Hello,

We build test gear for crews who maintain low-voltage switchboards. They need a portable primary current injection tester, to prove breakers, thermal relays and current transformers on site. We expect to sell 400 a year, as a mid-priced product.

It must give 0 to 1000 A AC at 50 Hz, and hold 1000 A for two minutes into leads and breaker of 2.5 milliohms together. Long leads add reactance, so we want at least 5 V on open circuit, even with the mains 10% low. The wave must stay a clean sine, or thermal relays trip wrongly. One hand control sets the current to within 20 A into that load, and stays where it is left.

It may start only from zero, also after a stop or a power cut. It must shut off within 2 seconds above 1250 A, and must not run with its meters dark.

Site supply is 220 V, 32 A at most, through our locking cords (inlet cut-out 31 mm, four screws on a 29.2 mm square). The instruments need a separate feed by an ordinary IEC C13 cord, because the heavy supply dips. We stock the meters for current and drive voltage: 96 x 48 mm, 70 mm deep, 5 A input for current. Our leads end in M18 lugs, 10 mm thick and 45 mm wide.

It stands on the floor with its controls on top, in dry switchrooms up to 40 °C. Two people carry it: 50 kg at most, within 500 x 350 mm and 450 mm tall without the lid. The lift-off lid is a separate job, but the case must be ready for it. Our workshop wants to lift the works out in one piece.

We are a small electrical equipment maker, used to sheet, plate and bar. We wind no coils, and will pay for one small moulding tool but no press tools for metal.

Regards

# The design

**Full current at any setting**

The load needs 1000 A x 2.5 milliohms = 2.5 V, so the useful power is small. The hard part is that a short lead can draw 1000 A at a low setting. Every winding must therefore carry its full current, whatever the voltage. That fixes the weight of the iron and copper, and makes 50 kg the tightest target.

**Where to vary the current**

A sliding contact on the output would need 1000 / 21 = 48 cm2 of carbon even at 21 A/cm2, about twice the usual steady loading. Thyristors ahead of a transformer are light, but they chop the sine. I choose a variable autotransformer ahead of a fixed step-down transformer, so the brush sees only the primary current.

The regulator gives 0 to 250 V, with 220 V fed in at 88% of its sweep. The step-down has 167 turns to 4: 250 x 4 / 167 = 6.0 V, or 5.4 V on low mains. Three turns would give 4.0 V on low mains, which is too little. At 1000 A the primary takes 1000 x 4 / 167 = 24 A, so both rings are wound for 24 A.

**Four turns through an 80 mm bore**

Cable of 185 mm2 is over 20 mm thick and won't turn sharply over the ring's ends. Instead, four copper posts of 25 mm stand in the bore, joined outside the ring by bent copper bars of 30 x 6 mm: 1000 / 180 = 5.6 A/mm2. Bars 8 mm thick would run cooler, at 4.2 A/mm2, but weigh 0.9 kg more, which the 50 kg can't spare. M10 bolts with conical washers hold the joints as they heat and cool. Flats key the posts in two phenolic cheeks, and a phenolic sleeve stands between posts and ring. The four tie rods pass outside the ring, so no clamp makes a shorted turn.

**Two rings, one above the other**

Side by side, the step-down with its bars (244 mm) and the regulator (188 mm) take 432 mm. The widest case allowed has about 446 mm inside, which leaves no room for a fan at its end. I stack them. The regulator sits on an 8 mm aluminium deck over the step-down, with its shaft straight up to the knob, and the case shrinks to 400 x 284 mm. Switchgear stands on the deck's wings.

**The track and its brush**

The regulator has 240 turns of 1.25 x 3.55 mm wire on edge. With enamel they need 240 x 1.40 = 336 mm, and its bore offers about 220 mm, so they lie in two layers there and in one on the track. One turn is 1.06 V, or 0.025 V at the output: steps of 10 A into 2.5 milliohms.

The brush is 24.6 x 4.6 mm, so 24 A loads it to 21 A/cm2. A steel leaf spring presses it with an estimated 7 N. A phenolic hub keeps the live brass carrier off the shaft. A bronze strip takes the current from the carrier's underside. Brush, strip and a wave washer under the hub give about 0.2 N m of drag at a friction of 0.2, and nothing drives the knob back. A rubber stop over the unwound gap ends the 325-degree sweep both ways.

**Starting from zero, and stopping**

A cam on the hub presses a microswitch at zero. That switch, the Run and Stop buttons, a thermal cut-out in each ring and the overcurrent relay's contact are in series with a contactor's coil. Once in, the contactor bridges only Run and the zero switch. Any other break drops it, and the next start needs zero again. The relay trips at 27 A after 1 s: 27 x 167 / 4 = 1127 A. It is fed with the meters and opens if their supply fails.

**Two cords**

At full setting and the relay's limit, the mains gives 27 x 250 / 220 = 30.7 A. Breaker, contactor and locking inlet are rated 32 A, with 4 mm2 wire. The instruments have their own C14 inlet and a 1 A fuse, and this supply shares nothing but earth with the heavy feed.

**Terminals that take a spanner**

The output studs are M18 brass, 65 mm apart, so 45 mm lugs clear each other by 20 mm. Below the panel each has a 32 mm shank with a 25 mm square at its top, and one phenolic plate spans both squares. Each stud keeps the other from turning, and the copper joints below are spared most of the spanner torque. The 3 mm panel is aluminium, because a steel one would carry flux round each stud and heat.

**A case that lets its works out**

Sheet steel of 1.5 mm weighs about 12 kg/m2, plywood of 9 mm about 6. I use plywood with aluminium edges. The top edge has a groove for the lid, with hinge halves and latches.

Handles fixed to the panel alone would hang the works on 3 mm of sheet. Here two rails of aluminium 6061-T6 under the stack are joined by four M8 hangers to aluminium bearers below the panel handles. With 500 N on one handle alone, the rails see 250 N x 89 mm over 283 mm3, or 79 MPa. The alloy yields at about 240 MPa, and steel rails would weigh 0.9 kg more.

Eight wires join the works to the case, and come off while the works are above it. A slip could then crush a hand, so the workshop keeps two flat steel bars of 450 x 30 x 8 mm. While two people hold the works up, a third lays the bars along the case, across its end rims and under the rails, holding them by the ends that stand out. No hand goes under the works before they rest there. The works weigh about 43 kg, so each bar sees 105 N x 103 mm over 320 mm3, or 34 MPa. The fan's two wires lie in a loop in the back corner; by the short way, one would end about 7 mm short.

**Making 400 a year**

Panel, deck and small metal plates are laser cut, and the breaker's bracket is also bent. This needs no tools, but holes must stay clear of bends. Walls and phenolic plates are routed, which asks for rounded inside corners. Edges, spacers and rails are sawn from stock sections. Studs, posts and shaft are turned and then milled. The knob takes the one moulding tool and needs draft. Both wound rings, switchgear, meters, fan, hinges, latches and side handles are bought.

**Order of assembly**

The case is riveted, then gets its handles, fan and power inlet. The step-down is stacked and clamped on its rods; then the bars slide on over the posts. The regulator is built on the deck, which drops over the same rods. Switchgear, studs, hangers and bearers follow. The panel is joined to the works on the bench, where the studs find their places before their lower bolts are tightened, and the wiring is done in the open. The unit is set on the two flat bars over the case, where the eight case wires are joined, then lowered in by its handles and bolted through the floor. Feet, panel screws and knob come last.

**Check against the brief**

- Mass, 50 kg: not yet shown. The estimate is 49.2 kg with wires, of which the two rings are 29.7 kg; the winder must confirm their mass before release, and the first set is to be weighed. I keep the 24 A windings, so the weight is saved elsewhere: steel rails and copper bars 8 mm thick would add about 0.9 kg each, and 49.2 + 0.9 + 0.9 = 51 kg.
- Size: met, 433 x 303 x 397 mm over handles, latches, hinges and studs, within 500 x 350 x 450.
- Carrying by two: the side handles are rated 60 kg; the riveted case is to be tested.
- Lid: groove, hinge halves and latches are in place; their fit is to be tested with the lid.
- Open circuit: met, 5.4 V on low mains against 5 V.
- 1000 A into 2.5 milliohms: to be tested, since the set's own reactance is not known.
- Two minutes at 1000 A, in 40 °C: to be tested. The regulator's wire carries 5.4 A/mm2 and the output bars 5.6, so both warm about 20 K in that time, but the small brush may run hotter: its maker must confirm 21 A/cm2 for two minutes, or another grade is needed.
- Clean sine: met, as nothing switches within the cycle.
- Setting within 20 A: met, 10 A steps into that load. Into less resistance they are coarser.
- Control stays put: to be tested.
- Zero start: met by the circuit, once the switch is set on its slotted plate.
- Dark meters: met when their supply fails. A fault or loose plug at one meter is not sensed, so that case is open: each meter would need an alarm contact in the coil's circuit, and the buyer must say whether the stocked ones have it.
- Shut-off: 1127 A and 1 s by setting; to be tested.
- Supply: met at 1000 A, 24 x 250 / 220 = 27 A of the 32. At the relay's limit it is about 31 A, to which the relay's tolerance must be added. In the second before the relay trips, an overload can draw more, and so can the regulator's inrush at the start. The buyer must say whether such a second is allowed, and the winder must give the inrush; if it trips the C32 breaker, a starting resistor must be added.
- Meters, cords and lugs: met. The panel takes the 96 x 48 mm meters, and the inlet's hole is 31 mm with screws on 29.2 mm. A terminal nut over a 10 mm lug ends 2 mm below the stud's tip.
- Lifting out: met, in one piece, after the feet, floor bolts and panel screws are undone. The workshop's two flat bars carry the works while the eight case wires come off, and the wires are long enough for that; the reach for hand and screwdriver is to be tried on the first set.
- Cost: not costed; it needs quotes for rings, copper and switchgear, and a target price from the buyer.

Weak spots: the set needs two cords, and nothing is sealed against dust. Gaps are small: 5.5 mm from output bars to rails, 3.5 mm from regulator bore to its bolts, and 2.5 mm from the swinging brush holder to the current transformer. The brush's inner 4 mm ride where the lower turns rise into the track, so they touch only every other turn.

design.py (build123d, millimetres) builds the pieces and their assembly, and ends with product, the parts list, where each made piece names the folder of its shop programs. Its other words: bodies: what moves as one, the first standing still; joins: how the copies of a body hold; joints: a tree, each at 0 in the pose drawn; holds_by: the pair that keeps a setting, or hand, or load; stops: copies that meet at the end of a range; followers: pushed along until they touch; cables: drawn only; order: each copy with the way it comes from, and how far; show: about six seconds of the product at work; comes_out: pulls right out; yearly: how many are made in a year; spec: the ratings, loads, sizes and flows of such a product. Part 1 of 3:

FILE: design.py
"""Primary current injection tester, 0-1000 A AC, with its lid lifted off."""
import math

from build123d import *


UP = (Align.CENTER, Align.CENTER, Align.MIN)
DOWN = (Align.CENTER, Align.CENTER, Align.MAX)
CORNER = (Align.MIN, Align.MIN, Align.MIN)
CLEAR = {3: 3.4, 4: 4.5, 5: 5.5, 8: 9, 10: 11}  # clearance holes
LOCK = {3: (6.2, 0.8), 4: (7.6, 0.9), 10: (23, 2.5)}  # spring washers, DIN 127 B and for M10 DIN 6796: across, thick
FLANGE_NUT_H = 8  # DIN 6923 M8

# Case
CASE_W, CASE_D = 400, 284
PANEL_Z = 345  # floor to the panel's face
FOOT_H, FOOT_SEAT = 12, 4.2
FOOT_X, HOLD_X, FLOOR_HOLE = 150, 120, 8  # the wide holes let the panel find its place in the rim
PLY = 9
EDGE, EDGE_T = 30, 1.5  # edge angles
PANEL_T = 3
WALL_TOP = PANEL_Z - PANEL_T
INSIDE = EDGE_T + PLY
RIM_W, RIM_LIP, RIM_R = 8, 2, 0.6
RIM_H, RIM_LEG = 6, 21  # above and below the wall's top
RIM_SECTION = [(0, -RIM_LEG), (EDGE_T, -RIM_LEG), (EDGE_T, 0), (RIM_W, 0), (RIM_W, RIM_H), (RIM_W - RIM_LIP, RIM_H),
               (RIM_W - RIM_LIP, EDGE_T), (RIM_LIP, EDGE_T), (RIM_LIP, RIM_H), (0, RIM_H)]
EDGE_Z = FOOT_H - EDGE_T
UPRIGHT_Z = EDGE_Z + EDGE
UPRIGHT_L = WALL_TOP - RIM_LEG - UPRIGHT_Z
FITTING_T, FITTING_L = 1, 48  # corner braces and caps
BRACE_H = 42
RIVET_HOLE, RIVET_IN, RIVET_END = 4.1, 21, 35  # from the outer corner
RIM_ROW, EDGE_ROW = WALL_TOP - 12, EDGE_Z + RIVET_IN
CAP_ROW, MIDDLE_ROW, BRACE_ROW = 49, 175, WALL_TOP - 31
BLOCK, BLOCK_H, BLOCK_SCREW, BLOCK_THREAD, BLOCK_DRILL = 20, 24, 14.5, 10, 12
BLOCK_EARTH = (BLOCK, 12, -19)  # the screw that earths the case's frame
HINGE_X, HINGE_L, HINGE_PITCH, KNUCKLE = 104, 40, 24, 5
LATCH_X, LATCH_W, LATCH_T, LATCH_PITCH = 110, 45, 4, 32
LEVER_W, LEVER_OUT = 19, 13.5
LATCH_PIVOT = (0, 8, 8.6)
GRIP_W, GRIP_OUT = 124, 18  # side handles
GRIP_Z, GRIP_PIVOT, GRIP_T = WALL_TOP - 50, 10, 3
GRIP_SCREWS, GRIP_EARTH = [(-50, -16), (-20, -36), (20, -36), (50, -16)], (50, -36)
BACKING, BACKING_TAPS = (124, 40, 8), {5: GRIP_SCREWS, 4: [GRIP_EARTH]}
VENT_W, VENT_L = 6, 50
SUPPLY_AT, SUPPLY_CUT, SUPPLY_PITCH = (40, 140), 31, 29.2  # the 32 A inlet in the end wall: powerCON 32 A cut-out
SUPPLY_FLANGE, SUPPLY_T, SUPPLY_DEPTH = 40, 3, 38
SUPPLY_HOLES = [(x * SUPPLY_PITCH / 2, y * SUPPLY_PITCH / 2) for x in (-1, 1) for y in (-1, 1)]
END_VENTS = [(x, z) for x in range(-80, 81, 20) for z in (90, 170) if math.dist((x, z), SUPPLY_AT) > SUPPLY_FLANGE]
BACK_VENTS = [(x, z) for x in range(-150, 151, 20) for z in (90, 250)]
FAN, FAN_T, FAN_FLANGE, FAN_PITCH, FAN_Z, GUARD_T = 120, 38, 4, 105, 108, 1.6
FAN_HOLES = [(x * FAN_PITCH / 2, y * FAN_PITCH / 2) for x in (-1, 1) for y in (-1, 1)]
FAN_VENTS = [(-48, FAN_Z), *[(x, FAN_Z + z) for x in range(-36, 37, 12) for z in (-28, 28)], (48, FAN_Z)]

# Panel
PANEL_W, PANEL_D = 383, 267
SCREW_IN, SCREW_HOLE = 15, 6  # corner screws, from the case's outside
BLOCK_TOP_SCREW = SCREW_IN - INSIDE
INLET_AT, INLET_CUT, INLET_PITCH = (-138.5, 104), (27.5, 20), 40  # IEC 60320 C14
LIVE_PIN, EARTH_PIN = 12, 15  # IEC 60320 C14: earth makes first
EARTH_AT = (-83.5, 104)
STUD_X, STUD_Y, STUD_HOLE = 32.5, 85, 26.5
LAMPS, LAMP_HOLE = [(90 + 30 * k, 105) for k in range(3)], 16.3
METERS, METER_CUT = [(-121.5, 40), (121.5, 40)], (92, 45)  # IEC 61554, 96 x 48
METER_DEPTH = 70  # without the terminal plug
BREAKER_AT, BREAKER_NOSE = (-121.5, -78), (36, 45)  # DIN 43880, two modules
BUTTONS, BUTTON_HOLE, BUTTON_TRAVEL = [(103, -75), (153, -75)], 22.3, 4
BOW_X, BOW_PITCH, BOW_W = 183.5, 88, 10
BOW_H, BOW_SHOULDER, BOW_BAND, BOW_R, BOW_INNER_R, BOW_EDGE = 29, 22, 6, 10, 5.5, 1.5
BOW_THREAD, BOW_DRILL = 11, 14
DIAL_AT, DIAL_R, SWEEP, TICKS = (0, -27), 57, 325, 51
TICK_W, TICK_L, LONG_TICK_L, ENGRAVE = 0.6, 6, 8, 0.3
ZERO_ANGLE = 90 + SWEEP / 2
SETTING = 136.5  # degrees from zero: 105 V

# Step-down transformer: 167 turns to 4, 1.5 V a turn; 1000 A takes 24 A, for which both rings are wound
RAIL, RAIL_Z = (374, 25, 10), FOOT_H + PLY
TIE, TIE_ROD, ROD_Z = 90, 170, RAIL_Z + 0.5
TIES = [(x, y) for y in (-TIE, TIE) for x in (-TIE, TIE)]
SPACER_D, SPACER_WALL = 16, 3
LOW_SPACER, LONG_SPACER, TOP_SPACER = 13, 90, 14
CHEEK, CHEEK_T = 206, 8
RING_D, RING_BORE, RING_H = 220, 80.4, 82  # the winder casts the bore to size in resin
LINER_D, LINER_WALL, RECESS_D, RECESS = 80, 2.5, 80.4, 2.5  # the bore sleeve stands in a recess of each cheek
LINER_L = LONG_SPACER + 2 * RECESS - 0.5
PAD_D, PAD_BORE, PAD_T = 200, 130, 6  # squeezed by a third
POST_D, POST_AT, POST_FLAT, POST_PLAY = 25, 17, 9.5, 0.3
POST_PROUD = 1.5  # beyond each cheek, so that the bars slide on clear of them
POST_L, POST_NECK = LONG_SPACER + 2 * (CHEEK_T + POST_PROUD), CHEEK_T - RECESS + POST_PROUD
POSTS = [(x, y) for y in (-POST_AT, POST_AT) for x in (-POST_AT, POST_AT)]
POST_PLACES = [Location((x, y), math.degrees(math.atan2(y, x))) for x, y in POSTS]  # flats outward
BOLT_THREAD, BOLT_DRILL, LOCK_T = 18, 24, LOCK[10][1]
BAR_W, BAR_T, BAR_R, TAPE_T = 30, 6, 10, 1  # 180 mm2
BAR_KNEE, BAR_BEND, BAR_LEG = STUD_Y, 100, 118  # from the ring's axis
CHEEK_Z = RAIL_Z + RAIL[2] + LOW_SPACER
CHEEK_TOP = CHEEK_Z + LONG_SPACER + 2 * CHEEK_T
POST_Z, POST_TOP = CHEEK_Z - POST_PROUD, CHEEK_TOP + POST_PROUD
RING_Z = (CHEEK_Z + CHEEK_TOP - RING_H) / 2

# Hangers and bearers: the panel handles lift the chassis through them, and their nuts are set to the case's depth
HANGER_X, HANGER_L = 179, WALL_TOP - 2.5 - ROD_Z
HANGERS = [(x, y) for y in (-TIE, TIE) for x in (-HANGER_X, HANGER_X)]
BEARER, BEARER_X, BEARER_STEP, BEARER_END = (200, 16, 25), 180, 78, 12
BEARER_Z = WALL_TOP - BEARER[2]
BEARER_HOLES = {CLEAR[8]: (TIE, HANGER_X - BEARER_X), CLEAR[4]: (BOW_PITCH / 2, BOW_X - BEARER_X)}

# Output studs
STUD_D, STUD_PITCH, STUD_H, STUD_CHAMFER = 18, 2.5, 52, 1.5  # M18
SHANK_D, SHANK_L, STUD_PLAIN = 32, 45, 12
SQUARE, SQUARE_L = 25, 12  # the shank's end, which the key plate holds against the spanner
KEY_PLATE, KEY_PLAY, KEY_R = (115, 50, SQUARE_L), 0.1, 2.6
INSULATOR_D, INSULATOR_H, INSULATOR_BORE, INSULATOR_EDGE = 43, 10, 18.5, 1
SPIGOT_D, SPIGOT_L, BACK_H = 26, 2.5, 6
SHIM_T = 2  # 0.5 to 3.5, to suit the height of each link
LINK_HOLE = 14  # a stud finds its place in the panel before its bolt is tightened
NUT_AF, NUT_H, LUG = 27, 15, 10
NUT_OFF = STUD_H - INSULATOR_H - NUT_H - LUG  # the terminal nut stands open by a lug's thickness, and comes off after this much
STUD_Z = WALL_TOP - SHIM_T - BACK_H - SHANK_L
STUD_L = PANEL_Z + STUD_H - STUD_Z
KEY_Z = STUD_Z + SHANK_L - SQUARE_L
CT_D, CT_H, CT_TOP = 56, 20, KEY_Z - 1
# Copper bars: where the leg stands, the lower hole, the upper hole and its size, the rise
TURN_BAR = (0, (POST_AT, -POST_AT), (POST_AT, POST_AT), CLEAR[10], POST_L + BAR_T)
SHORT_LINK = (STUD_X, (POST_AT, POST_AT), (STUD_Y, STUD_X), LINK_HOLE, STUD_Z - BAR_T - POST_TOP)
LONG_LINK = (-STUD_X, (POST_AT, -POST_AT), (STUD_Y, -STUD_X), LINK_HOLE, STUD_Z - POST_Z)

# Deck and switchgear
DECK_T, DECK_R = 8, 6
DECK_WINGS = [(-172, -58, 86), (149, 32, 72)]  # the outer end, the front and back edges
DECK_WINDOW, LOOM_STRIP = (140, 39), 16  # the loom is tied to the strip behind the window
LOOM_Y = (CHEEK - LOOM_STRIP) / 2
DECK_Z = CHEEK_TOP + FLANGE_NUT_H + TOP_SPACER
DECK_TOP = DECK_Z + DECK_T
DIN_W, DIN_H = 35, 7.5  # EN 60715 TH35-7.5
DIN_AT, DIN_L, DIN_PITCH = (-134, 18), 74, 54
RELAY_AT, RELAY_RAIL, RELAY_PITCH = (125, 52), 46, 26
CONTACTOR_W, MODULE_W, END_STOP_W = 45, 17.5, 5
ROWS = [(DIN_AT, CONTACTOR_W + MODULE_W), (RELAY_AT, 2 * MODULE_W)]
BRACKET_W, BRACKET_T, BRACKET_R, BRACKET_H, BRACKET_PITCH = 44, 2, 2, 100, 24
BRACKET_FOOT_Y, BRACKET_SLOT = 42, 7.5  # its foot's screws, from the breaker's middle; the slots let the breaker find its cut-out
BRACKET_LINE = [(-20, BRACKET_H - BRACKET_T / 2), (24, BRACKET_H - BRACKET_T / 2), (24, BRACKET_T / 2), (52, BRACKET_T / 2)]
BREAKER_Z = DECK_TOP + BRACKET_H + DIN_H
BREAKER_FACE, TOGGLE_PIVOT, TOGGLE_SWING = 62, (0, -8.5, 61), 90
DECK_EARTHS = [*[(x, 72) for x in (-112, -135, -158)], (-158, -42)]  # the last is the 32 A inlet's own
FUSE_BLOCK_AT, FUSE_BLOCK_PITCH, FUSE_BLOCK_BODY, FUSE_BLOCK_T = (-86, 55), 38, (12, 28, 16), 2
FUSE_BLOCK_SCREWS = [(FUSE_BLOCK_AT[0], FUSE_BLOCK_AT[1] + s * FUSE_BLOCK_PITCH / 2) for s in (-1, 1)]
DIN_SCREWS = [(x + s * pitch / 2, y) for (x, y), pitch in ((DIN_AT, DIN_PITCH), (RELAY_AT, RELAY_PITCH)) for s in (-1, 1)]
BRACKET_SCREWS = [(BREAKER_AT[0] + s * BRACKET_PITCH / 2, BREAKER_AT[1] + BRACKET_FOOT_Y) for s in (-1, 1)]
LOOM_TIES = (-55, 0, 55)  # along the deck's strip
LOW_TIE, MIDDLE_TIE, HIGH_TIE = 50, 205, 260  # on the hangers

# Regulator, 0 to 250 V at 24 A; its unwound gap faces +x
COIL_D, COIL_BORE, COIL_H, COIL_GAP, COIL_R = 188, 76, 88, 28, 4
COIL_TURNS, COIL_WIRE, ENAMEL = 240, (1.25, 3.55), 0.15  # flat wire, wound on edge
WIRE_PITCH, LAYER = [size + ENAMEL for size in COIL_WIRE]
ONE_LAYER_R, RAMP = COIL_TURNS * WIRE_PITCH / math.radians(360 - COIL_GAP), 6  # inside this radius the turns lie in two layers
PLATE_D, SEAT_T, CLAMP_T, PLUG_D, PLUG_H = 110, 4, 10, 75, 5
EAR_W, EAR_R, COIL_BOLT_R = 20, 7, 32
TIE_X, TIE_W, TIE_ROOM = 67, 3.6, 8  # cable tie round the ear
COIL_Z = DECK_TOP + SEAT_T
TRACK_Z = COIL_Z + COIL_H
CLAMP_TOP = TRACK_Z + CLAMP_T
SHAFT_D, SHAFT_BORE, REAM_DRILL, SHAFT_FLAT, FLAT_L = 10, 10.03, 9.8, 4, 12
BUSH_D, BUSH_OVERSIZE, BUSH_FLANGE = 12, 0.08, 1
WAVE_T, WAVE_GAP, WAVE_FREE = 0.25, 0.7, 1.6
SHAFT_Z, SHAFT_CHAMFER = DECK_TOP + 2, 0.5
CLIP_GROOVE, CLIP_W = 8, 1.05  # DIN 6799 8
CLIPS = (COIL_Z + PLUG_H + 3, TRACK_Z - PLUG_H - 3)  # one keeps the lower bush in, one holds the shaft down
HUB_D, HUB_BODY, HUB_NECK, HUB_H, HUB_SCREW_R = 44, 18, 22, 35, 17.5
PIN_D, PIN_L, HUB_PIN = 4, 30, 6  # ISO 8752: it drives the hub, and holds it down on the wave washer
HUB_Z = CLAMP_TOP + BUSH_FLANGE + WAVE_GAP
CARRIER_D, CARRIER_W, CARRIER_R, CARRIER_T = 84, 32, 86, 4  # the arm swings inside the meters' corners
CARRIER_Z = HUB_Z + HUB_BODY
CARRIER_TOP = CARRIER_Z + CARRIER_T
TRACK_R, BRUSH = 72, (24.6, 4.6, 39)  # 21 A/cm2 at 1000 A, new or worn
HOLDER, HOLDER_WALL = (28, 8, 30), 1.5
BRAID_AT = (52, 11)
LEAF_T, LEAF_R = 0.6, 3
SPRING_W, SPRING_FREE = 12, 14  # formed so many degrees further: 7 N on the brush
SPRING_TIP = TRACK_Z + BRUSH[2] - CARRIER_TOP + LEAF_T / 2
SPRING_LINE = [(20, LEAF_T / 2), (27, LEAF_T / 2), (42, 9), (TRACK_R - 4, SPRING_TIP), (TRACK_R + 4, SPRING_TIP)]
STRIP_W, STRIP_FREE, STRIP_AT, STRIP_HOLES = 10, 6, (38, 34), (7, 15)  # 7 N on the carrier
STRIP_TIP = CARRIER_Z - CLAMP_TOP - LEAF_T / 2
STRIP_LINE = [(0, LEAF_T / 2), (21, LEAF_T / 2), (41, STRIP_TIP), (48, STRIP_TIP)]
BUFFER_D, BUFFER_BORE, BUFFER_H, SLEEVE_D, SLEEVE_WALL = 16, 7.7, 25, 8, 1  # the rubber is stretched over the sleeve
REST = (360 - SWEEP) / 2  # the carrier's angle to the gap's middle, at either stop
BUFFER_X = (CARRIER_W + BUFFER_D) / 2 / math.sin(math.radians(REST))
ROLLER_ANGLE, ROLLER_R, CAM_R, CAM_NOSE = -40, 24.7, 26.6, 3  # the nose presses the roller 4.3
SWITCH_HINGE, SWITCH_ROLLER, SWITCH_T = (-11.5, 8.2), (12.6, 16.2), 10.3  # V3 microswitch
SWITCH_HOLES = [(-11.1, 5.15), (11.1, -5.15)]
SWITCH = Rot(0, 0, ROLLER_ANGLE + 90) * Pos(-SWITCH_ROLLER[0], -SWITCH_ROLLER[1] - ROLLER_R)
MOUNT_OUTLINE = [(-5, -9.5), (15.5, -9.5), (15.5, 9.5), (-14, 9.5), (-14, 23), (-24, 23), (-24, -1)]  # the switch's plate
MOUNT_T, MOUNT_SLOTS, MOUNT_SET = 4, [(-19, 5.5), (-19, 16)], 1.5  # slid in or out until the switch trips 4 degrees from zero

# Knob
SKIRT_D, SKIRT_RIM, SKIRT_H = 105, 3, 11
KNOB_D, KNOB_TOP_D, KNOB_H, CROWN_D, CROWN_H = 79, 77, 30, 62, 1.5
FLUTES, FLUTE_R, FLUTE_DEPTH = 12, 14, 1.2
KNOB_GAP, KNOB_WALL, BOSS_D, KNOB_SET, KEY_HOLE = 2, 4.5, 30, 16, 5.5
INSERT_D, INSERT_L, INSERT_Z, INSERT_BORE = 20, 24, 3, 19
PEG_D, PEG_L, PEG_X = 2, 3, 7.5  # the hole by which the mould turns the insert to its side core
KNOB_Z = PANEL_Z + KNOB_GAP
SHAFT_L = KNOB_Z + INSERT_Z + INSERT_BORE - 1 - SHAFT_Z
PIN_AT, FLAT_AT = HUB_Z + HUB_PIN - SHAFT_Z, KNOB_Z + KNOB_SET - SHAFT_Z  # along the shaft
SET_SCREW = 8  # its length

# A side's frame: x along it, y inward from its outer face
LENGTHS = [CASE_W, CASE_D, CASE_W, CASE_D]
SIDES = [Rot(0, 0, 90 * k) * Pos(0, -LENGTHS[k - 1] / 2) for k in range(4)]
CORNERS = [side * Pos(-length / 2, 0) for side, length in zip(SIDES, LENGTHS)]


def polar(radius, angle):
    return radius * math.cos(math.radians(angle)), radius * math.sin(math.radians(angle))


def both_ends(length, *places):
    return [(s * (length / 2 - inset), z) for inset, z in places for s in (-1, 1)]


def edge_rivets(length):
    return both_ends(length, (RIVET_IN, MIDDLE_ROW), (length / 3, EDGE_ROW))


def corner_rivets(length):
    return both_ends(length, (RIVET_END, RIM_ROW), (RIVET_IN, BRACE_ROW), (RIVET_IN, CAP_ROW), (RIVET_END, EDGE_ROW))


def block_screws(length):
    return both_ends(length, (INSIDE + BLOCK_SCREW, RIM_ROW))


def floor_rivets(length):
    return [(k * length / 4, RIVET_IN) for k in (-1, 0, 1)]


LATCH_RIVETS = [(x + s * LATCH_PITCH / 2, RIM_ROW) for x in (-LATCH_X, LATCH_X) for s in (-1, 1)]
HINGE_RIVETS = [(x + s * HINGE_PITCH / 2, RIM_ROW) for x in (-HINGE_X, HINGE_X) for s in (-1, 1)]
FEET = [(x, y) for y in (-TIE, TIE) for x in (-FOOT_X, FOOT_X)]
HOLD_BOLTS = [(x, y) for y in (-TIE, TIE) for x in (-HOLD_X, HOLD_X)]
RAIL_TAPS = {d: [(s * x, 0) for x in xs for s in (-1, 1)] for d, xs in ((8, [TIE, HANGER_X]), (6, [HOLD_X]), (5, [FOOT_X]))}
PANEL_SCREWS = [(x * (CASE_W / 2 - SCREW_IN), y * (CASE_D / 2 - SCREW_IN)) for y in (-1, 1) for x in (-1, 1)]
BOW_SCREWS = [(x * BOW_X, y * BOW_PITCH / 2) for x in (-1, 1) for y in (-1, 1)]
INLET_SCREWS = [(INLET_AT[0] + s * INLET_PITCH / 2, INLET_AT[1]) for s in (-1, 1)]
STUDS = [(-STUD_X, STUD_Y), (STUD_X, STUD_Y)]
COIL_BOLTS = [polar(COIL_BOLT_R, a) for a in (0, 120, 240)]
HUB_SCREWS = [polar(HUB_SCREW_R, a) for a in (0, 120, 240)]
STRIP_SCREWS = [(STRIP_AT[0] - x, STRIP_AT[1]) for x in STRIP_HOLES]
MOUNT_SCREWS = [tuple((SWITCH * Pos(*p)).position)[:2] for p in MOUNT_SLOTS]
CLAMP_TAPS = {3: MOUNT_SCREWS + STRIP_SCREWS, 5: [(BUFFER_X, 0)]}
DECK_TAPS = {4: [*DIN_SCREWS, *BRACKET_SCREWS, *FUSE_BLOCK_SCREWS, *DECK_EARTHS], 5: [(DIAL_AT[0] + x, DIAL_AT[1] + y) for x, y in COIL_BOLTS]}
CARRIER_TAPS = {3: [BRAID_AT]}


def holes(d, places):
    """Cuts round holes in the sketch that is open."""
    with Locations(*places):
        Circle(d / 2, mode=Mode.SUBTRACT)


def bent_strip(line, width, t, r):
    """A strip whose middle follows the line in the XZ plane."""
    with BuildPart() as strip:
        with BuildLine(Plane.XZ):
            FilletPolyline(*line, radius=r + t / 2)
        with BuildSketch(Plane.YZ.offset(line[0][0])):
            with Locations((0, line[0][1])):
                Rectangle(width, t)
        sweep()
    return strip.part

# ---- Case

def wall_sketch(length, fittings=(), vents=()):
    """The long walls run past the end walls, which take the side handles."""
    with BuildSketch() as wall:
        with Locations((0, (FOOT_H + WALL_TOP) / 2)):
            Rectangle(length - 2 * (EDGE_T if length == CASE_W else INSIDE), WALL_TOP - FOOT_H)
        with Locations(*edge_rivets(length), *corner_rivets(length), *fittings):
            Circle(RIVET_HOLE / 2, mode=Mode.SUBTRACT)
        with Locations(*block_screws(length)):
            Circle(CLEAR[4] / 2, mode=Mode.SUBTRACT)
        if length == CASE_D:
            with Locations(*[(x, GRIP_Z + z) for x, z in GRIP_SCREWS]):
                Circle(CLEAR[5] / 2, mode=Mode.SUBTRACT)
        if vents:
            with Locations(*vents):
                SlotOverall(VENT_L, VENT_W, rotation=90, mode=Mode.SUBTRACT)
    return wall.sketch


def plate(sketch, t, taps=None):
    with BuildPart() as piece:
        extrude(sketch, amount=t, dir=(0, 0, 1))
        for d, places in (taps or {}).items():
            with Locations(*places):
                Hole(d / 2)
    return piece.part


def make_front_wall():
    return plate(wall_sketch(CASE_W, LATCH_RIVETS), PLY)


def make_back_wall():
    return plate(wall_sketch(CASE_W, HINGE_RIVETS, BACK_VENTS), PLY)


def make_end_wall():
    with BuildSketch() as wall:
        add(wall_sketch(CASE_D, vents=END_VENTS))
        with Locations(SUPPLY_AT):
            Circle(SUPPLY_CUT / 2, mode=Mode.SUBTRACT)
            holes(CLEAR[3], SUPPLY_HOLES)
    return plate(wall.sketch, PLY)

def make_fan_wall():
    with BuildSketch() as wall:
        add(wall_sketch(CASE_D, vents=FAN_VENTS))
        holes(CLEAR[4], [(x, FAN_Z + z) for x, z in FAN_HOLES])
    return plate(wall.sketch, PLY)


def make_floor():
    with BuildPart() as floor:
        Box(CASE_W - 2 * INSIDE, CASE_D - 2 * INSIDE, PLY, align=UP)
        with Locations(*[side * Pos(*p) for side, length in zip(SIDES, LENGTHS) for p in floor_rivets(length)]):
            Hole(RIVET_HOLE / 2)
        with Locations(*FEET, *HOLD_BOLTS):
            Hole(FLOOR_HOLE / 2)
    return floor.part


def rim_holes(length, fittings=()):
    return {RIVET_HOLE: [x for x, z in [*corner_rivets(length), *fittings] if z == RIM_ROW], CLEAR[4]: [x for x, z in block_screws(length)]}


def edge_holes(length):
    return [x for x, z in edge_rivets(length) + corner_rivets(length) if z == EDGE_ROW]


def mitres(length):
    with BuildSketch() as plan:
        Polygon((-length / 2, 0), (length / 2, 0), (length / 2 - EDGE, EDGE), (EDGE - length / 2, EDGE), align=None)
    return plan.sketch


def rim_section():
    with BuildSketch(Plane.YZ) as section:
        Polygon(*RIM_SECTION, align=None)
        fillet(section.vertices().group_by(Axis.Y)[-1], RIM_R)
    return section.sketch


def rim(length, fittings=()):
    with BuildPart() as piece:
        extrude(rim_section(), amount=length / 2, both=True)
        extrude(mitres(length), amount=EDGE, both=True, mode=Mode.INTERSECT)
        for d, xs in rim_holes(length, fittings).items():
            with Locations(Plane.XZ), Locations(*[(x, RIM_ROW - WALL_TOP) for x in xs]):
                Hole(d / 2)
    return piece.part


def make_front_rim():
    return rim(CASE_W, LATCH_RIVETS)


def make_back_rim():
    return rim(CASE_W, HINGE_RIVETS)


def make_end_rim():
    return rim(CASE_D)


ANGLE_SECTION = [(0, 0), (EDGE, 0), (EDGE, EDGE_T), (EDGE_T, EDGE_T), (EDGE_T, EDGE), (0, EDGE)]


def bottom_edge(length):
    with BuildPart() as piece:
        with BuildSketch(Plane.YZ):
            Polygon(*ANGLE_SECTION, align=None)
        extrude(amount=length / 2, both=True)
        extrude(mitres(length), amount=EDGE, mode=Mode.INTERSECT)
        with Locations(Plane.XZ), Locations(*[(x, RIVET_IN) for x in edge_holes(length)]):
            Hole(RIVET_HOLE / 2)
        with Locations(*floor_rivets(length)):
            Hole(RIVET_HOLE / 2)
    return piece.part


def make_long_edge():
    return bottom_edge(CASE_W)


def make_end_edge():
    return bottom_edge(CASE_D)


def on_both_faces(places):
    """Places on the two outer faces of a corner, with z pointing out."""
    return [at for a, z in places for at in (Location((a, 0, z), (90, 0, 0)), Location((0, a, z), (0, -90, 0)))]


UPRIGHT_HOLES = [(RIVET_IN, z - UPRIGHT_Z) for z in (CAP_ROW, MIDDLE_ROW, BRACE_ROW)]


def make_upright_edge():
    with BuildPart() as piece:
        with BuildSketch():
            Polygon(*ANGLE_SECTION, align=None)
        extrude(amount=UPRIGHT_L)
        with Locations(*on_both_faces(UPRIGHT_HOLES)):
            Hole(RIVET_HOLE / 2)
    return piece.part


def make_corner_block():
    with BuildPart() as block:
        Box(BLOCK, BLOCK, BLOCK_H, align=(Align.MIN, Align.MIN, Align.MAX))
        with Locations((BLOCK_TOP_SCREW, BLOCK_TOP_SCREW)):
            Hole(2.5)
        with Locations(*on_both_faces([(BLOCK_SCREW, RIM_ROW - WALL_TOP)]), Location(BLOCK_EARTH, (0, 90, 0))):
            Hole(2, BLOCK_THREAD)
            Hole(1.65, BLOCK_DRILL)
    return block.part


def backing_sketch():
    with BuildSketch() as backing:
        with Locations((0, (GRIP_SCREWS[0][1] + GRIP_SCREWS[1][1]) / 2)):
            RectangleRounded(*BACKING[:2], 5)
    return backing.sketch


def make_backing_plate():
    return plate(backing_sketch(), BACKING[2], BACKING_TAPS)


def make_corner_brace():
    with BuildPart() as brace:
        with Locations((-FITTING_T, -FITTING_T, RIM_H - 3 - BRACE_H)):
            Box(FITTING_L + FITTING_T, FITTING_L + FITTING_T, BRACE_H, align=CORNER)
        fillet(brace.edges().filter_by(Axis.Z).sort_by_distance((-9, -9, 0))[0], 1.5)
        Box(2 * FITTING_L, 2 * FITTING_L, 4 * BRACE_H, align=(Align.MIN, Align.MIN, Align.CENTER), mode=Mode.SUBTRACT)
        fillet([e for e in brace.edges().filter_by(GeomType.LINE) if abs(e.length - FITTING_T) < 0.01], 5)
        with Locations(*on_both_faces([(RIVET_END, RIM_ROW - WALL_TOP), (RIVET_IN, BRACE_ROW - WALL_TOP)])):
            Hole(RIVET_HOLE / 2)
        with Locations(*on_both_faces([(INSIDE + BLOCK_SCREW, RIM_ROW - WALL_TOP)])):
            Hole(CLEAR[4] / 2)
    return brace.part


def make_corner_cap():
    with BuildPart() as cap:
        with Locations((-FITTING_T,) * 3):
            Box(*[FITTING_L + FITTING_T] * 3, align=CORNER)
        fillet(cap.edges().sort_by_distance((-9, -9, -9))[:3], 1.5)
        Box(*[2 * FITTING_L] * 3, align=CORNER, mode=Mode.SUBTRACT)
        fillet([e for e in cap.edges().filter_by(GeomType.LINE) if abs(e.length - FITTING_T) < 0.01], 30)
        with Locations(*on_both_faces([(RIVET_END, RIVET_IN), (RIVET_IN, CAP_ROW - EDGE_Z)])):
            Hole(RIVET_HOLE / 2)
    return cap.part


def make_hinge_half():
    """The case's leaf of a lift-off hinge; the lid's leaf slides on its pin."""
    top = WALL_TOP + RIM_H - RIM_ROW
    with BuildPart() as leaf:
        with BuildSketch():
            with Locations((0, top / 2 - 5.5)):
                RectangleRounded(HINGE_L, top + 5, 2)
            with Locations((-HINGE_L / 4, top - 3)):
                Rectangle(HINGE_L / 2, 6)
            holes(RIVET_HOLE, [(-HINGE_PITCH / 2, 0), (HINGE_PITCH / 2, 0)])
        extrude(amount=FITTING_T)
        with Locations(Location((0, top, KNUCKLE / 2), (0, 90, 0))):
            Cylinder(KNUCKLE / 2, HINGE_L / 2, align=DOWN)
            Cylinder(KNUCKLE / 2 - 0.8, HINGE_L / 2, align=UP)
        chamfer(leaf.edges().filter_by(GeomType.CIRCLE).group_by(Axis.X)[-1], 0.6)
    return leaf.part


def make_latch_base():
    with BuildPart() as base:
        with BuildSketch():
            RectangleRounded(LATCH_W, 30, 5)
        extrude(amount=LATCH_T)
        fillet(base.edges().group_by(Axis.Z)[-1], 1.2)
        with Locations((-LATCH_PITCH / 2, 0, LATCH_T), (LATCH_PITCH / 2, 0, LATCH_T)):
            CounterBoreHole(RIVET_HOLE / 2, 4.4, LATCH_T - FITTING_T)
        with Locations((-LEVER_W / 2 + 2, LATCH_PIVOT[1], LATCH_T), (LEVER_W / 2 - 2, LATCH_PIVOT[1], LATCH_T)):
            Box(1.2, 4, 6.5, align=UP)  # ears
        with Locations(Location(LATCH_PIVOT, (0, 90, 0))):
            Cylinder(1.25, LEVER_W)
        with Locations((0, 13, LATCH_T - 1)):
            Cylinder(1, 4.5, align=UP)  # catch pin
    return base.part


def make_latch_lever():
    with BuildPart() as lever:
        with Locations((0, LATCH_PIVOT[1] + 2, LATCH_T)):
            Box(LEVER_W, 40, LEVER_OUT - LATCH_T, align=(Align.CENTER, Align.MAX, Align.MIN))
        fillet(lever.edges().filter_by(Axis.X).group_by(Axis.Y)[-1].sort_by(Axis.Z)[0], 4)
        fillet(lever.edges().filter_by(Axis.Y).group_by(Axis.Z)[-1], 1.5)
        Box(LEVER_W - 2.4, 100, LEVER_OUT - 1.2, align=UP, mode=Mode.SUBTRACT)
        with Locations(Location(LATCH_PIVOT, (0, 90, 0))):
            Hole(1.3)
    return lever.part


def make_side_handle_plate():
    with BuildPart() as base:
        with BuildSketch():
            with Locations((0, -30)):
                RectangleRounded(GRIP_W, 80, 6)
        extrude(amount=GRIP_T)
        with BuildSketch(Plane.XZ):  # two bearings and the spring's housing, under one hood
            with Locations((0, GRIP_OUT / 2 - 1.5)):
                Rectangle(GRIP_W - 20, GRIP_OUT - 3)
            for x, width in ((-GRIP_W / 2 + 11, 22), (0, 48), (GRIP_W / 2 - 11, 22)):
                with Locations((x, GRIP_OUT / 2)):
                    RectangleRounded(width, GRIP_OUT, 2.9)
        extrude(amount=8, both=True)
        with Locations((-32, 4, GRIP_T), (32, 4, GRIP_T)):  # the bail stops under the hood
            Box(16, 20, GRIP_OUT, align=(Align.CENTER, Align.MAX, Align.MIN), mode=Mode.SUBTRACT)
        with Locations(Location((0, 0, GRIP_PIVOT), (0, 90, 0))):
            Cylinder(4.1, GRIP_W - 9, mode=Mode.SUBTRACT)
        with Locations(*GRIP_SCREWS):
            Hole(CLEAR[5] / 2)
    return base.part


def make_side_handle_bail():
    with BuildPart() as bail:
        with BuildLine(Plane.XY.offset(GRIP_PIVOT)):
            FilletPolyline((-32, 0), (-32, -22), (-52, -42), (-52, -58), (52, -58), (52, -42), (32, -22), (32, 0), radius=7)
        with BuildSketch(Plane.XZ):
            with Locations((-32, GRIP_PIVOT)):
                Circle(3.9)
        sweep()
        with Locations(Location((0, 0, GRIP_PIVOT), (0, 90, 0))):
            Cylinder(4, GRIP_W - 10)
        with Locations(Location((0, -58, GRIP_PIVOT), (0, 90, 0))):
            Cylinder(GRIP_PIVOT - GRIP_T, 86)
    return bail.part


def make_foot():
    with BuildPart() as foot:
        Cone(12.5, 15, FOOT_H, align=DOWN)
        fillet(foot.edges().group_by(Axis.Z)[0], 1.5)
        with Locations(Location((0, 0, -FOOT_H), (180, 0, 0))):
            CounterBoreHole(2.65, 5.5, FOOT_H - FOOT_SEAT)
    return foot.part


FAN_TAGS = [(x, FAN / 2 + 6, FAN_FLANGE / 2 - FAN_T) for x in (-6, 6)]


def make_fan():  # it blows in
    with BuildPart() as frame:
        with BuildSketch(Plane.XY, Plane.XY.offset(FAN_FLANGE - FAN_T)):
            RectangleRounded(FAN, FAN, 7)
        extrude(amount=-FAN_FLANGE)
        with Locations(*FAN_HOLES):
            Cylinder(4, FAN_T, align=DOWN)
            Hole(CLEAR[4] / 2)
        Cylinder(FAN / 2 - 0.5, FAN_T, align=DOWN)
        Hole(FAN / 2 - 3)
        with Locations((0, 0, -FAN_T)):
            Cylinder(25, FAN_FLANGE, align=UP)
            Cylinder(4, 30, align=UP)
            Box(FAN - 3, 5, FAN_FLANGE, align=UP)
            Box(5, FAN - 3, FAN_FLANGE, align=UP)
        with Locations(*FAN_TAGS):
            Box(2.8, 7, 0.5, align=(Align.CENTER, Align.MAX, Align.CENTER))
    return frame.part


def make_fan_guard():  # it keeps the wires out of the blades
    with BuildPart() as guard:
        with BuildSketch():
            for radius in range(58, 8, -8):
                Circle(radius)
                Circle(radius - GUARD_T, mode=Mode.SUBTRACT)
            for corner in FAN_HOLES[:2]:
                SlotCenterPoint((0, 0), corner, 2 * GUARD_T)
            with Locations(*FAN_HOLES):
                Circle(4)
            holes(CLEAR[4], FAN_HOLES)
        extrude(amount=-GUARD_T)
    return guard.part


def make_impeller():
    with BuildPart() as impeller:
        with Locations((0, 0, -FAN_T / 2 + 1)):
            Cylinder(25, 28)
            with PolarLocations(37.5, 5):
                Box(34, 32, 1.5, rotation=(40, 0, 0))
        with Locations(Location((0, 0, -FAN_T), (180, 0, 0))):
            Hole(4.05, 30.1)
    return impeller.part


SUPPLY_POLES = [polar(8, a) for a in (90, 210, 330)]  # live, neutral, earth


def make_power_inlet():
    with BuildPart() as inlet:
        with BuildSketch():
            RectangleRounded(SUPPLY_FLANGE, SUPPLY_FLANGE, 4)
            holes(CLEAR[3], SUPPLY_HOLES)
        extrude(amount=SUPPLY_T)
        Cylinder(SUPPLY_CUT / 2 - 0.25, SUPPLY_DEPTH, align=DOWN)
        with BuildSketch(Plane.XY.offset(SUPPLY_T)):  # the cord's connector locks in this groove, round the shrouded contacts
            Circle(13)
            Circle(7, mode=Mode.SUBTRACT)
        extrude(amount=-24, mode=Mode.SUBTRACT)
        with Locations(*[Location((*p, -SUPPLY_DEPTH), (180, 0, 0)) for p in SUPPLY_POLES]):
            Hole(2.5, 2)  # screw terminals
    return inlet.part


# ---- Panel and what it carries

TICK_LINES = [(ZERO_ANGLE - k * SWEEP / (TICKS - 1), TICK_L if k % 5 else LONG_TICK_L) for k in range(TICKS)]


def panel_sketch():
    with BuildSketch() as panel:
        RectangleRounded(PANEL_W, PANEL_D, 1)
        holes(SCREW_HOLE, PANEL_SCREWS)
        holes(CLEAR[5], [EARTH_AT])
        holes(CLEAR[4], BOW_SCREWS)
        holes(CLEAR[3], INLET_SCREWS)
        holes(STUD_HOLE, STUDS)
        holes(LAMP_HOLE, LAMPS)
        holes(BUTTON_HOLE, BUTTONS)
        holes(SHAFT_D + 3, [DIAL_AT])
        with Locations(*[(x, y + BUTTON_HOLE / 2) for x, y in BUTTONS]):
            Rectangle(3.2, 3.6, mode=Mode.SUBTRACT)  # IEC 60947-5-1 key notch
        with Locations(*METERS):
            Rectangle(*METER_CUT, mode=Mode.SUBTRACT)
        with Locations(BREAKER_AT):
            Rectangle(BREAKER_NOSE[0] + 1, BREAKER_NOSE[1] + 1, mode=Mode.SUBTRACT)
        with Locations(INLET_AT):
            RectangleRounded(*INLET_CUT, 2, mode=Mode.SUBTRACT)
    return panel.sketch


def make_panel():
    with BuildPart() as panel:
        extrude(panel_sketch(), amount=PANEL_T)
        with BuildSketch(Plane((*DIAL_AT, PANEL_T))):
            Circle(DIAL_R + TICK_W / 2)
            Circle(DIAL_R - TICK_W / 2, mode=Mode.SUBTRACT)
            Polygon((0, 0), polar(2 * DIAL_R, ZERO_ANGLE), polar(2 * DIAL_R, ZERO_ANGLE - SWEEP), align=None, mode=Mode.SUBTRACT)
            for angle, length in TICK_LINES:
                with Locations(polar(DIAL_R - length / 2, angle)):
                    Rectangle(length, TICK_W, rotation=angle)
        extrude(amount=-ENGRAVE, mode=Mode.SUBTRACT)
    return panel.part


def arch(half, shoulder, height, r):
    with BuildSketch() as shape:
        with BuildLine():
            Polyline((-half, shoulder), (-half, 0), (half, 0), (half, shoulder))
            ThreePointArc((half, shoulder), (0, height), (-half, shoulder))
        make_face()
        fillet(shape.vertices().group_by(Axis.Y)[-1], r)
    return shape.sketch


BOW_OUTSIDE = ((BOW_PITCH + BOW_W) / 2, BOW_SHOULDER, BOW_H, BOW_R)
BOW_INSIDE = ((BOW_PITCH - BOW_W) / 2, BOW_SHOULDER - BOW_BAND + 2, BOW_H - BOW_BAND, BOW_INNER_R)


def make_panel_handle():
    with BuildPart() as bow:
        with BuildSketch():
            add(arch(*BOW_OUTSIDE))
            add(arch(*BOW_INSIDE), mode=Mode.SUBTRACT)
        extrude(amount=BOW_W / 2, both=True)
        fillet([e for face in bow.faces().filter_by(Plane.XY) for e in face.edges() if e.center().Y > 1], BOW_EDGE)
        with Locations(Plane.XZ), Locations((-BOW_PITCH / 2, 0), (BOW_PITCH / 2, 0)):
            Hole(2, BOW_THREAD)
            Hole(1.65, BOW_DRILL)
    return bow.part


def make_bearer():
    length, width, height = BEARER
    with BuildPart() as bearer:
        Box(length, width, BEARER_END, align=UP)
        Box(2 * BEARER_STEP, width, height, align=UP)
        for d, (x, y) in BEARER_HOLES.items():
            with Locations((-x, y), (x, y)):
                Hole(d / 2)
    return bearer.part


def knob_blank():
    """The moulding before the insert's room and the key hole are taken out."""
    skirt, grip, top, crown = SKIRT_D / 2, KNOB_D / 2, KNOB_TOP_D / 2, CROWN_D / 2
    roof = KNOB_H - KNOB_WALL
    with BuildPart() as knob:
        with BuildSketch(Plane.XZ) as section:
            Polygon((0, 0), (skirt, 0), (skirt - 0.2, SKIRT_RIM), (grip, SKIRT_H), (top, KNOB_H), (crown + 0.5, KNOB_H),
                    (crown, KNOB_H - 1), (crown - 1, KNOB_H - 1), (crown - 2, KNOB_H + CROWN_H), (0, KNOB_H + CROWN_H), align=None)
            fillet([v for v in section.vertices() if v.X > top - 0.1 and v.Y > 1], 1.5)
        revolve(axis=Axis.Z)
        with Locations((0, 0, SKIRT_H + 1)), PolarLocations(grip + FLUTE_R - FLUTE_DEPTH, FLUTES, start_angle=180 / FLUTES):
            Cone(FLUTE_R, FLUTE_R + 1.2, KNOB_H - SKIRT_H, align=UP, mode=Mode.SUBTRACT)
        with BuildSketch(Plane.XY.offset(SKIRT_RIM)):  # the pointer rises from inside the skirt
            Polygon((-4.7, 2 - grip), (-1.1, 5 - skirt), (1.1, 5 - skirt), (4.7, 2 - grip), align=None)
        extrude(amount=SKIRT_H + 1.5 - SKIRT_RIM, taper=3)
        with BuildSketch(Plane.XZ):  # hollow underneath
            Polygon((0, 0), (skirt - KNOB_WALL, 0), (grip - KNOB_WALL - 1, SKIRT_H - 3), (top - KNOB_WALL - 1, roof), (BOSS_D / 2 + 0.5, roof),
                    (BOSS_D / 2, INSERT_Z), (0, INSERT_Z), align=None)
        revolve(axis=Axis.Z, mode=Mode.SUBTRACT)
    return knob.part


def make_knob():
    with BuildPart() as knob:
        add(knob_blank())
        with Locations((0, 0, INSERT_Z)):
            Cylinder(INSERT_D / 2, INSERT_L, align=UP, mode=Mode.SUBTRACT)
        with Locations(Location((0, 0, KNOB_SET), (0, -90, 0))):
            Cylinder(KEY_HOLE / 2, SKIRT_D, align=UP, mode=Mode.SUBTRACT)
    return knob.part


def make_knob_insert():  # knurled outside
    with BuildPart() as insert:
        Cylinder(INSERT_D / 2, INSERT_L, align=UP)
        with Locations(Rot(180, 0, 0)):
            Hole(SHAFT_BORE / 2, INSERT_BORE)
            Hole(REAM_DRILL / 2, INSERT_BORE + 0.6)
            with Locations((PEG_X, 0)):
                Hole(PEG_D / 2, PEG_L)
        with Locations(Location((0, 0, KNOB_SET - INSERT_Z), (0, -90, 0))):
            Cylinder(2.5, INSERT_D, align=UP, mode=Mode.SUBTRACT)
    return insert.part


def make_stud():
    with BuildPart() as stud:
        Cylinder(SHANK_D / 2, SHANK_L, align=UP)
        with BuildSketch(Plane.XY.offset(SHANK_L)):
            Circle(SHANK_D)
            Rectangle(SQUARE, SQUARE, mode=Mode.SUBTRACT)
        extrude(amount=-SQUARE_L, mode=Mode.SUBTRACT)
        Cylinder(STUD_D / 2, STUD_L, align=UP)
        chamfer(stud.edges().group_by(Axis.Z)[-1], STUD_CHAMFER)
        with Locations(Rot(180, 0, 0)):
            Hole(5, BOLT_THREAD)
            Hole(4.25, BOLT_DRILL)
    return stud.part

def make_insulator():
    with BuildPart() as bush:
        Cylinder(INSULATOR_D / 2, INSULATOR_H, align=UP)
        chamfer(bush.edges().group_by(Axis.Z)[-1], INSULATOR_EDGE)
        Cylinder(SPIGOT_D / 2, SPIGOT_L, align=DOWN)
        Hole(INSULATOR_BORE / 2)
    return bush.part


def tube(d, bore, length):
    with BuildPart() as piece:
        Cylinder(d / 2, length, align=UP)
        Hole(bore / 2)
    return piece.part


def make_back_insulator():
    return tube(INSULATOR_D, INSULATOR_BORE, BACK_H)


def make_stud_shim():
    return tube(INSULATOR_D, INSULATOR_BORE, SHIM_T)


def key_plate_sketch():
    with BuildSketch() as key:
        RectangleRounded(*KEY_PLATE[:2], 8)
        with Locations((-STUD_X, 0), (STUD_X, 0)):
            RectangleRounded(SQUARE + 2 * KEY_PLAY, SQUARE + 2 * KEY_PLAY, KEY_R, mode=Mode.SUBTRACT)
    return key.sketch


def make_key_plate():  # it spans both studs, so that each keeps the other from turning
    return plate(key_plate_sketch(), KEY_PLATE[2])


INLET_PINS = [(-7, -2), (7, -2), (0, 2)]

def make_inlet():
    with BuildPart() as inlet:
        with BuildSketch():
            RectangleRounded(31, 22, 2)
            with Locations((-INLET_PITCH / 2, 0), (INLET_PITCH / 2, 0)):
                Circle(5)
            make_hull()
        extrude(amount=3)
        with BuildSketch():
            RectangleRounded(INLET_CUT[0] - 0.4, INLET_CUT[1] - 0.4, 2.3)
        extrude(amount=-16)
        with BuildSketch(Plane.XY.offset(3)):
            Polygon((-12.3, -8.3), (12.3, -8.3), (12.3, 3.3), (7.3, 8.3), (-7.3, 8.3), (-12.3, 3.3), align=None)
        extrude(amount=-16.5, mode=Mode.SUBTRACT)
        with Locations(*INLET_PINS):
            Box(2, 4, 40, mode=Mode.SUBTRACT)
        with Locations((-INLET_PITCH / 2, 0, 3), (INLET_PITCH / 2, 0, 3)):
            CounterSinkHole(CLEAR[3] / 2, 3.15, counter_sink_angle=90)
    return inlet.part


def inlet_pin(length):
    with BuildPart() as pin:
        with Locations((0, 0, -16)):
            Box(2, 4, 2.5 + length, align=UP)
            Box(0.8, 6.3, 8, align=DOWN)
        chamfer(pin.edges().group_by(Axis.Z)[-1], 0.6)
    return pin.part


def make_earth_post():
    """Its shoulder and nut bite on the bare panel."""
    with BuildPart() as post:
        Cylinder(3.5, 22, align=UP)
        Cylinder(2.5, 20, align=DOWN)
        with Locations((0, 0, 22)):
            Hole(2, 16)  # 4 mm banana plug
    return post.part


def make_earth_cap():
    with BuildPart() as cap:
        Cylinder(7.5, 6, align=UP)
        with Locations((0, 0, 6)):
            Cone(7.5, 7, 18, align=UP)
        fillet(cap.edges().group_by(Axis.Z)[-1], 1)
        with Locations((0, 0, 9)), PolarLocations(7.7, 18):
            Cylinder(0.8, 16, align=UP, mode=Mode.SUBTRACT)
        with Locations((0, 0, 24)):
            CounterBoreHole(3.5, 4.5, 1.5)
    return cap.part


def make_lamp_body():
    with BuildPart() as body:
        Cylinder(10, 6, align=UP)
        Cylinder(8, 36, align=DOWN)
        with Locations((-9, 0, -36), (9, 0, -36)):  # a bay for each terminal
            Box(16, 10, 9, align=UP, mode=Mode.SUBTRACT)
        with Locations((-4.5, 0, -27), (4.5, 0, -27)):
            Cylinder(2.3, 4, align=DOWN)
    return body.part


def make_lamp_lens():
    with BuildPart() as lens:
        with Locations((0, 0, 6)):
            Cylinder(8.75, 7, align=UP)
        fillet(lens.edges().group_by(Axis.Z)[-1], 1.5)
    return lens.part


def ring_nut(d, bore, height):
    with BuildPart() as nut:
        with BuildSketch():
            Circle(d / 2)
            with PolarLocations(d / 2 + 0.2, 12):
                Circle(1, mode=Mode.SUBTRACT)
            Circle(bore / 2, mode=Mode.SUBTRACT)
        extrude(amount=-height)
    return nut.part


METER_WINDOW, METER_WINDOW_Y, METER_FACE = (80, 26), 5.5, 5
METER_KEYS = [(-9 + 14 * k, -13) for k in range(4)]
METER_TERMINALS = [-24, -8, 8, 24]  # supply L and N, input high and low


def meter_section():
    with BuildSketch() as section:
        RectangleRounded(METER_CUT[0] - 0.6, METER_CUT[1] - 0.6, 3)
    return section.sketch


def make_meter_case():
    with BuildPart() as case:
        Box(96, 48, METER_FACE, align=UP)
        fillet(case.edges().filter_by(Axis.Z), 1.5)
        chamfer(case.edges().group_by(Axis.Z)[-1], 1)
        extrude(meter_section(), amount=-METER_DEPTH)
        with Locations((0, METER_WINDOW_Y, METER_FACE)):
            Box(*METER_WINDOW, 1, align=DOWN, mode=Mode.SUBTRACT)
        add(make_meter_keys(), mode=Mode.SUBTRACT)
        with Locations((0, 12, -METER_DEPTH)):
            Box(62, 12, 9, align=DOWN)
        with Locations(*[Location((x, 18, -METER_DEPTH - 5), (-90, 0, 0)) for x in METER_TERMINALS]):
            Hole(2, 2)
    return case.part


def make_meter_window():
    with BuildPart() as window:
        Box(*METER_WINDOW, 1, align=DOWN)
    return window.part


def make_meter_keys():
    with BuildPart() as keys:
        with BuildSketch(), Locations(*METER_KEYS):
            RectangleRounded(9.5, 7, 1)
        extrude(amount=METER_FACE + 0.8)
        with Locations((Vector(METER_KEYS[0]) + Vector(METER_KEYS[-1])) / 2):
            Box(54, 9, 1.5, align=UP)  # the mat behind the bezel
    return keys.part


def make_meter_clamp():
    with BuildPart() as clamp:
        Box(METER_CUT[0] + 4, METER_CUT[1] + 4, 12, align=DOWN)
        extrude(meter_section(), amount=-12, mode=Mode.SUBTRACT)
    return clamp.part


def make_button_barrel():
    with BuildPart() as barrel:
        Cylinder(14.75, 11, align=UP)
        chamfer(barrel.edges().group_by(Axis.Z)[-1], 1.8)
        Cylinder(11, 18, align=DOWN)
        with Locations((0, 0, 11)):
            Hole(11.4, 6 + BUTTON_TRAVEL)
        with Locations((0, 11, 0)):
            Box(3, 2.4, 1.6, align=DOWN)  # key
    return barrel.part


def make_button_cap():
    with BuildPart() as cap:
        with Locations((0, 0, 11)):
            Cylinder(11.25, 6, align=DOWN)
        fillet(cap.edges().group_by(Axis.Z)[-1], 0.8)
    return cap.part


def make_button_block():
    with BuildPart() as block:
        with BuildSketch(Plane.XY.offset(-14)):
            RectangleRounded(30, 40, 2)
        extrude(amount=-10)
        with Locations((0, 0, -14)):
            Hole(11, 4)
        with Locations((10, 0, -24)):
            Box(9.6, 38, 28, align=DOWN)
        with Locations(*[Location((10, y, -52), (180, 0, 0)) for y in (-14, 14)]):
            Hole(3.3, 2)  # terminals
    return block.part


# ---- Step-down transformer

def make_rail():
    with BuildSketch() as rail:
        Rectangle(*RAIL[:2])
    return plate(rail.sketch, RAIL[2], RAIL_TAPS)


def make_low_spacer():
    return tube(SPACER_D, SPACER_D - 2 * SPACER_WALL, LOW_SPACER)


def make_long_spacer():
    return tube(SPACER_D, SPACER_D - 2 * SPACER_WALL, LONG_SPACER)


def make_top_spacer():
    return tube(SPACER_D, SPACER_D - 2 * SPACER_WALL, TOP_SPACER)


def post_hole():
    with BuildSketch() as hole:
        Circle(POST_D / 2 + POST_PLAY)
        split(bisect_by=Plane.YZ.offset(POST_FLAT + POST_PLAY), keep=Keep.BOTTOM)
        fillet(hole.vertices(), 3.1)
    return hole.sketch


def make_cheek():
    with BuildPart() as cheek:
        with BuildSketch():
            RectangleRounded(CHEEK, CHEEK, CHEEK / 2 - TIE)
            holes(CLEAR[8], TIES)
            with Locations(*POST_PLACES):
                add(post_hole(), mode=Mode.SUBTRACT)
        extrude(amount=CHEEK_T)
        with Locations((0, 0, CHEEK_T)):
            Hole(RECESS_D / 2, RECESS)
    return cheek.part


def make_pad():
    return tube(PAD_D, PAD_BORE, PAD_T)


def make_bore_sleeve():
    """It centres the ring and stands between it and the posts; epoxy fills the gaps to the ring and the lower cheek."""
    return tube(LINER_D, LINER_D - 2 * LINER_WALL, LINER_L)


# The winding, its cut-out and its screen; the tags take insulated push-on terminals
PRIMARY_TAGS = [Rot(0, 0, a) * Pos(RING_D / 2 + 8, 0, z) for a, z in ((0, 30), (0, 55), (7, 30), (7, 55), (180, 55))]
PRIMARY_TURN = -32


def make_primary_ring():
    with BuildPart() as ring:
        Cylinder(RING_D / 2, RING_H, align=UP)
        Hole(RING_BORE / 2)
        fillet(ring.edges().filter_by(GeomType.CIRCLE), 7)
        with Locations(*PRIMARY_TAGS):
            Box(10, 6.3, 0.8, align=(Align.MAX, Align.CENTER, Align.CENTER))
    return ring.part


def make_post():
    """The flats key it in the cheeks, and their shoulders hold it between them."""
    with BuildPart() as post:
        Cylinder(POST_D / 2, POST_L, align=UP)
        with Locations(Rot(180, 0, 0), Pos(0, 0, POST_L)):
            Hole(5, BOLT_THREAD)
            Hole(4.25, BOLT_DRILL)
            with Locations((POST_FLAT, 0)):
                Box(POST_D, POST_D, POST_NECK, align=(Align.MIN, Align.CENTER, Align.MAX), mode=Mode.SUBTRACT)
    return post.part


def bar_arm(leg, hole):
    """The plan of a bar's arm, from its bolt to its bend."""
    knee = (BAR_KNEE, leg)
    with BuildSketch() as arm:
        with Locations(knee):
            Rectangle(BAR_BEND - BAR_KNEE, BAR_W, align=(Align.MIN, Align.CENTER))
            Circle(BAR_W / 2)
        if hole != knee:
            SlotCenterPoint((Vector(hole) + Vector(knee)) / 2, hole, BAR_W)
    return arm.sketch


def bar_line(rise):
    return [(BAR_BEND, 0), (BAR_LEG, 0), (BAR_LEG, rise), (BAR_BEND, rise)]


def copper_bar(leg, low_hole, high_hole, high_d, rise):
    with BuildPart() as bar:
        with Locations((0, leg, BAR_T / 2)):
            add(bent_strip(bar_line(rise), BAR_W, BAR_T, BAR_R))
        for z, hole, d in ((0, low_hole, CLEAR[10]), (rise, high_hole, high_d)):
            with BuildSketch(Plane.XY.offset(z)):
                add(bar_arm(leg, hole))
                holes(d, [hole])
            extrude(amount=BAR_T)
    return bar.part


def make_turn_bar():
    return copper_bar(*TURN_BAR)


def make_short_link():
    return copper_bar(*SHORT_LINK)


def make_long_link():
    return copper_bar(*LONG_LINK)


def make_bar_tape():
    """Wound on a bar's leg, where it passes the ring."""
    with BuildPart() as tape:
        with BuildSketch(Plane.XY.offset(BAR_T + BAR_R)), Locations((BAR_LEG, 0)):
            RectangleRounded(BAR_T + 2 * TAPE_T, BAR_W + 2 * TAPE_T, TAPE_T)
            Rectangle(BAR_T, BAR_W, mode=Mode.SUBTRACT)
        extrude(amount=POST_L - 2 * BAR_R)
    return tape.part


CT_SCREW_Z, CT_TERMINALS = CT_H + 4, [(-CT_D / 2 - 7, y, CT_H / 2) for y in (-7, 7)]
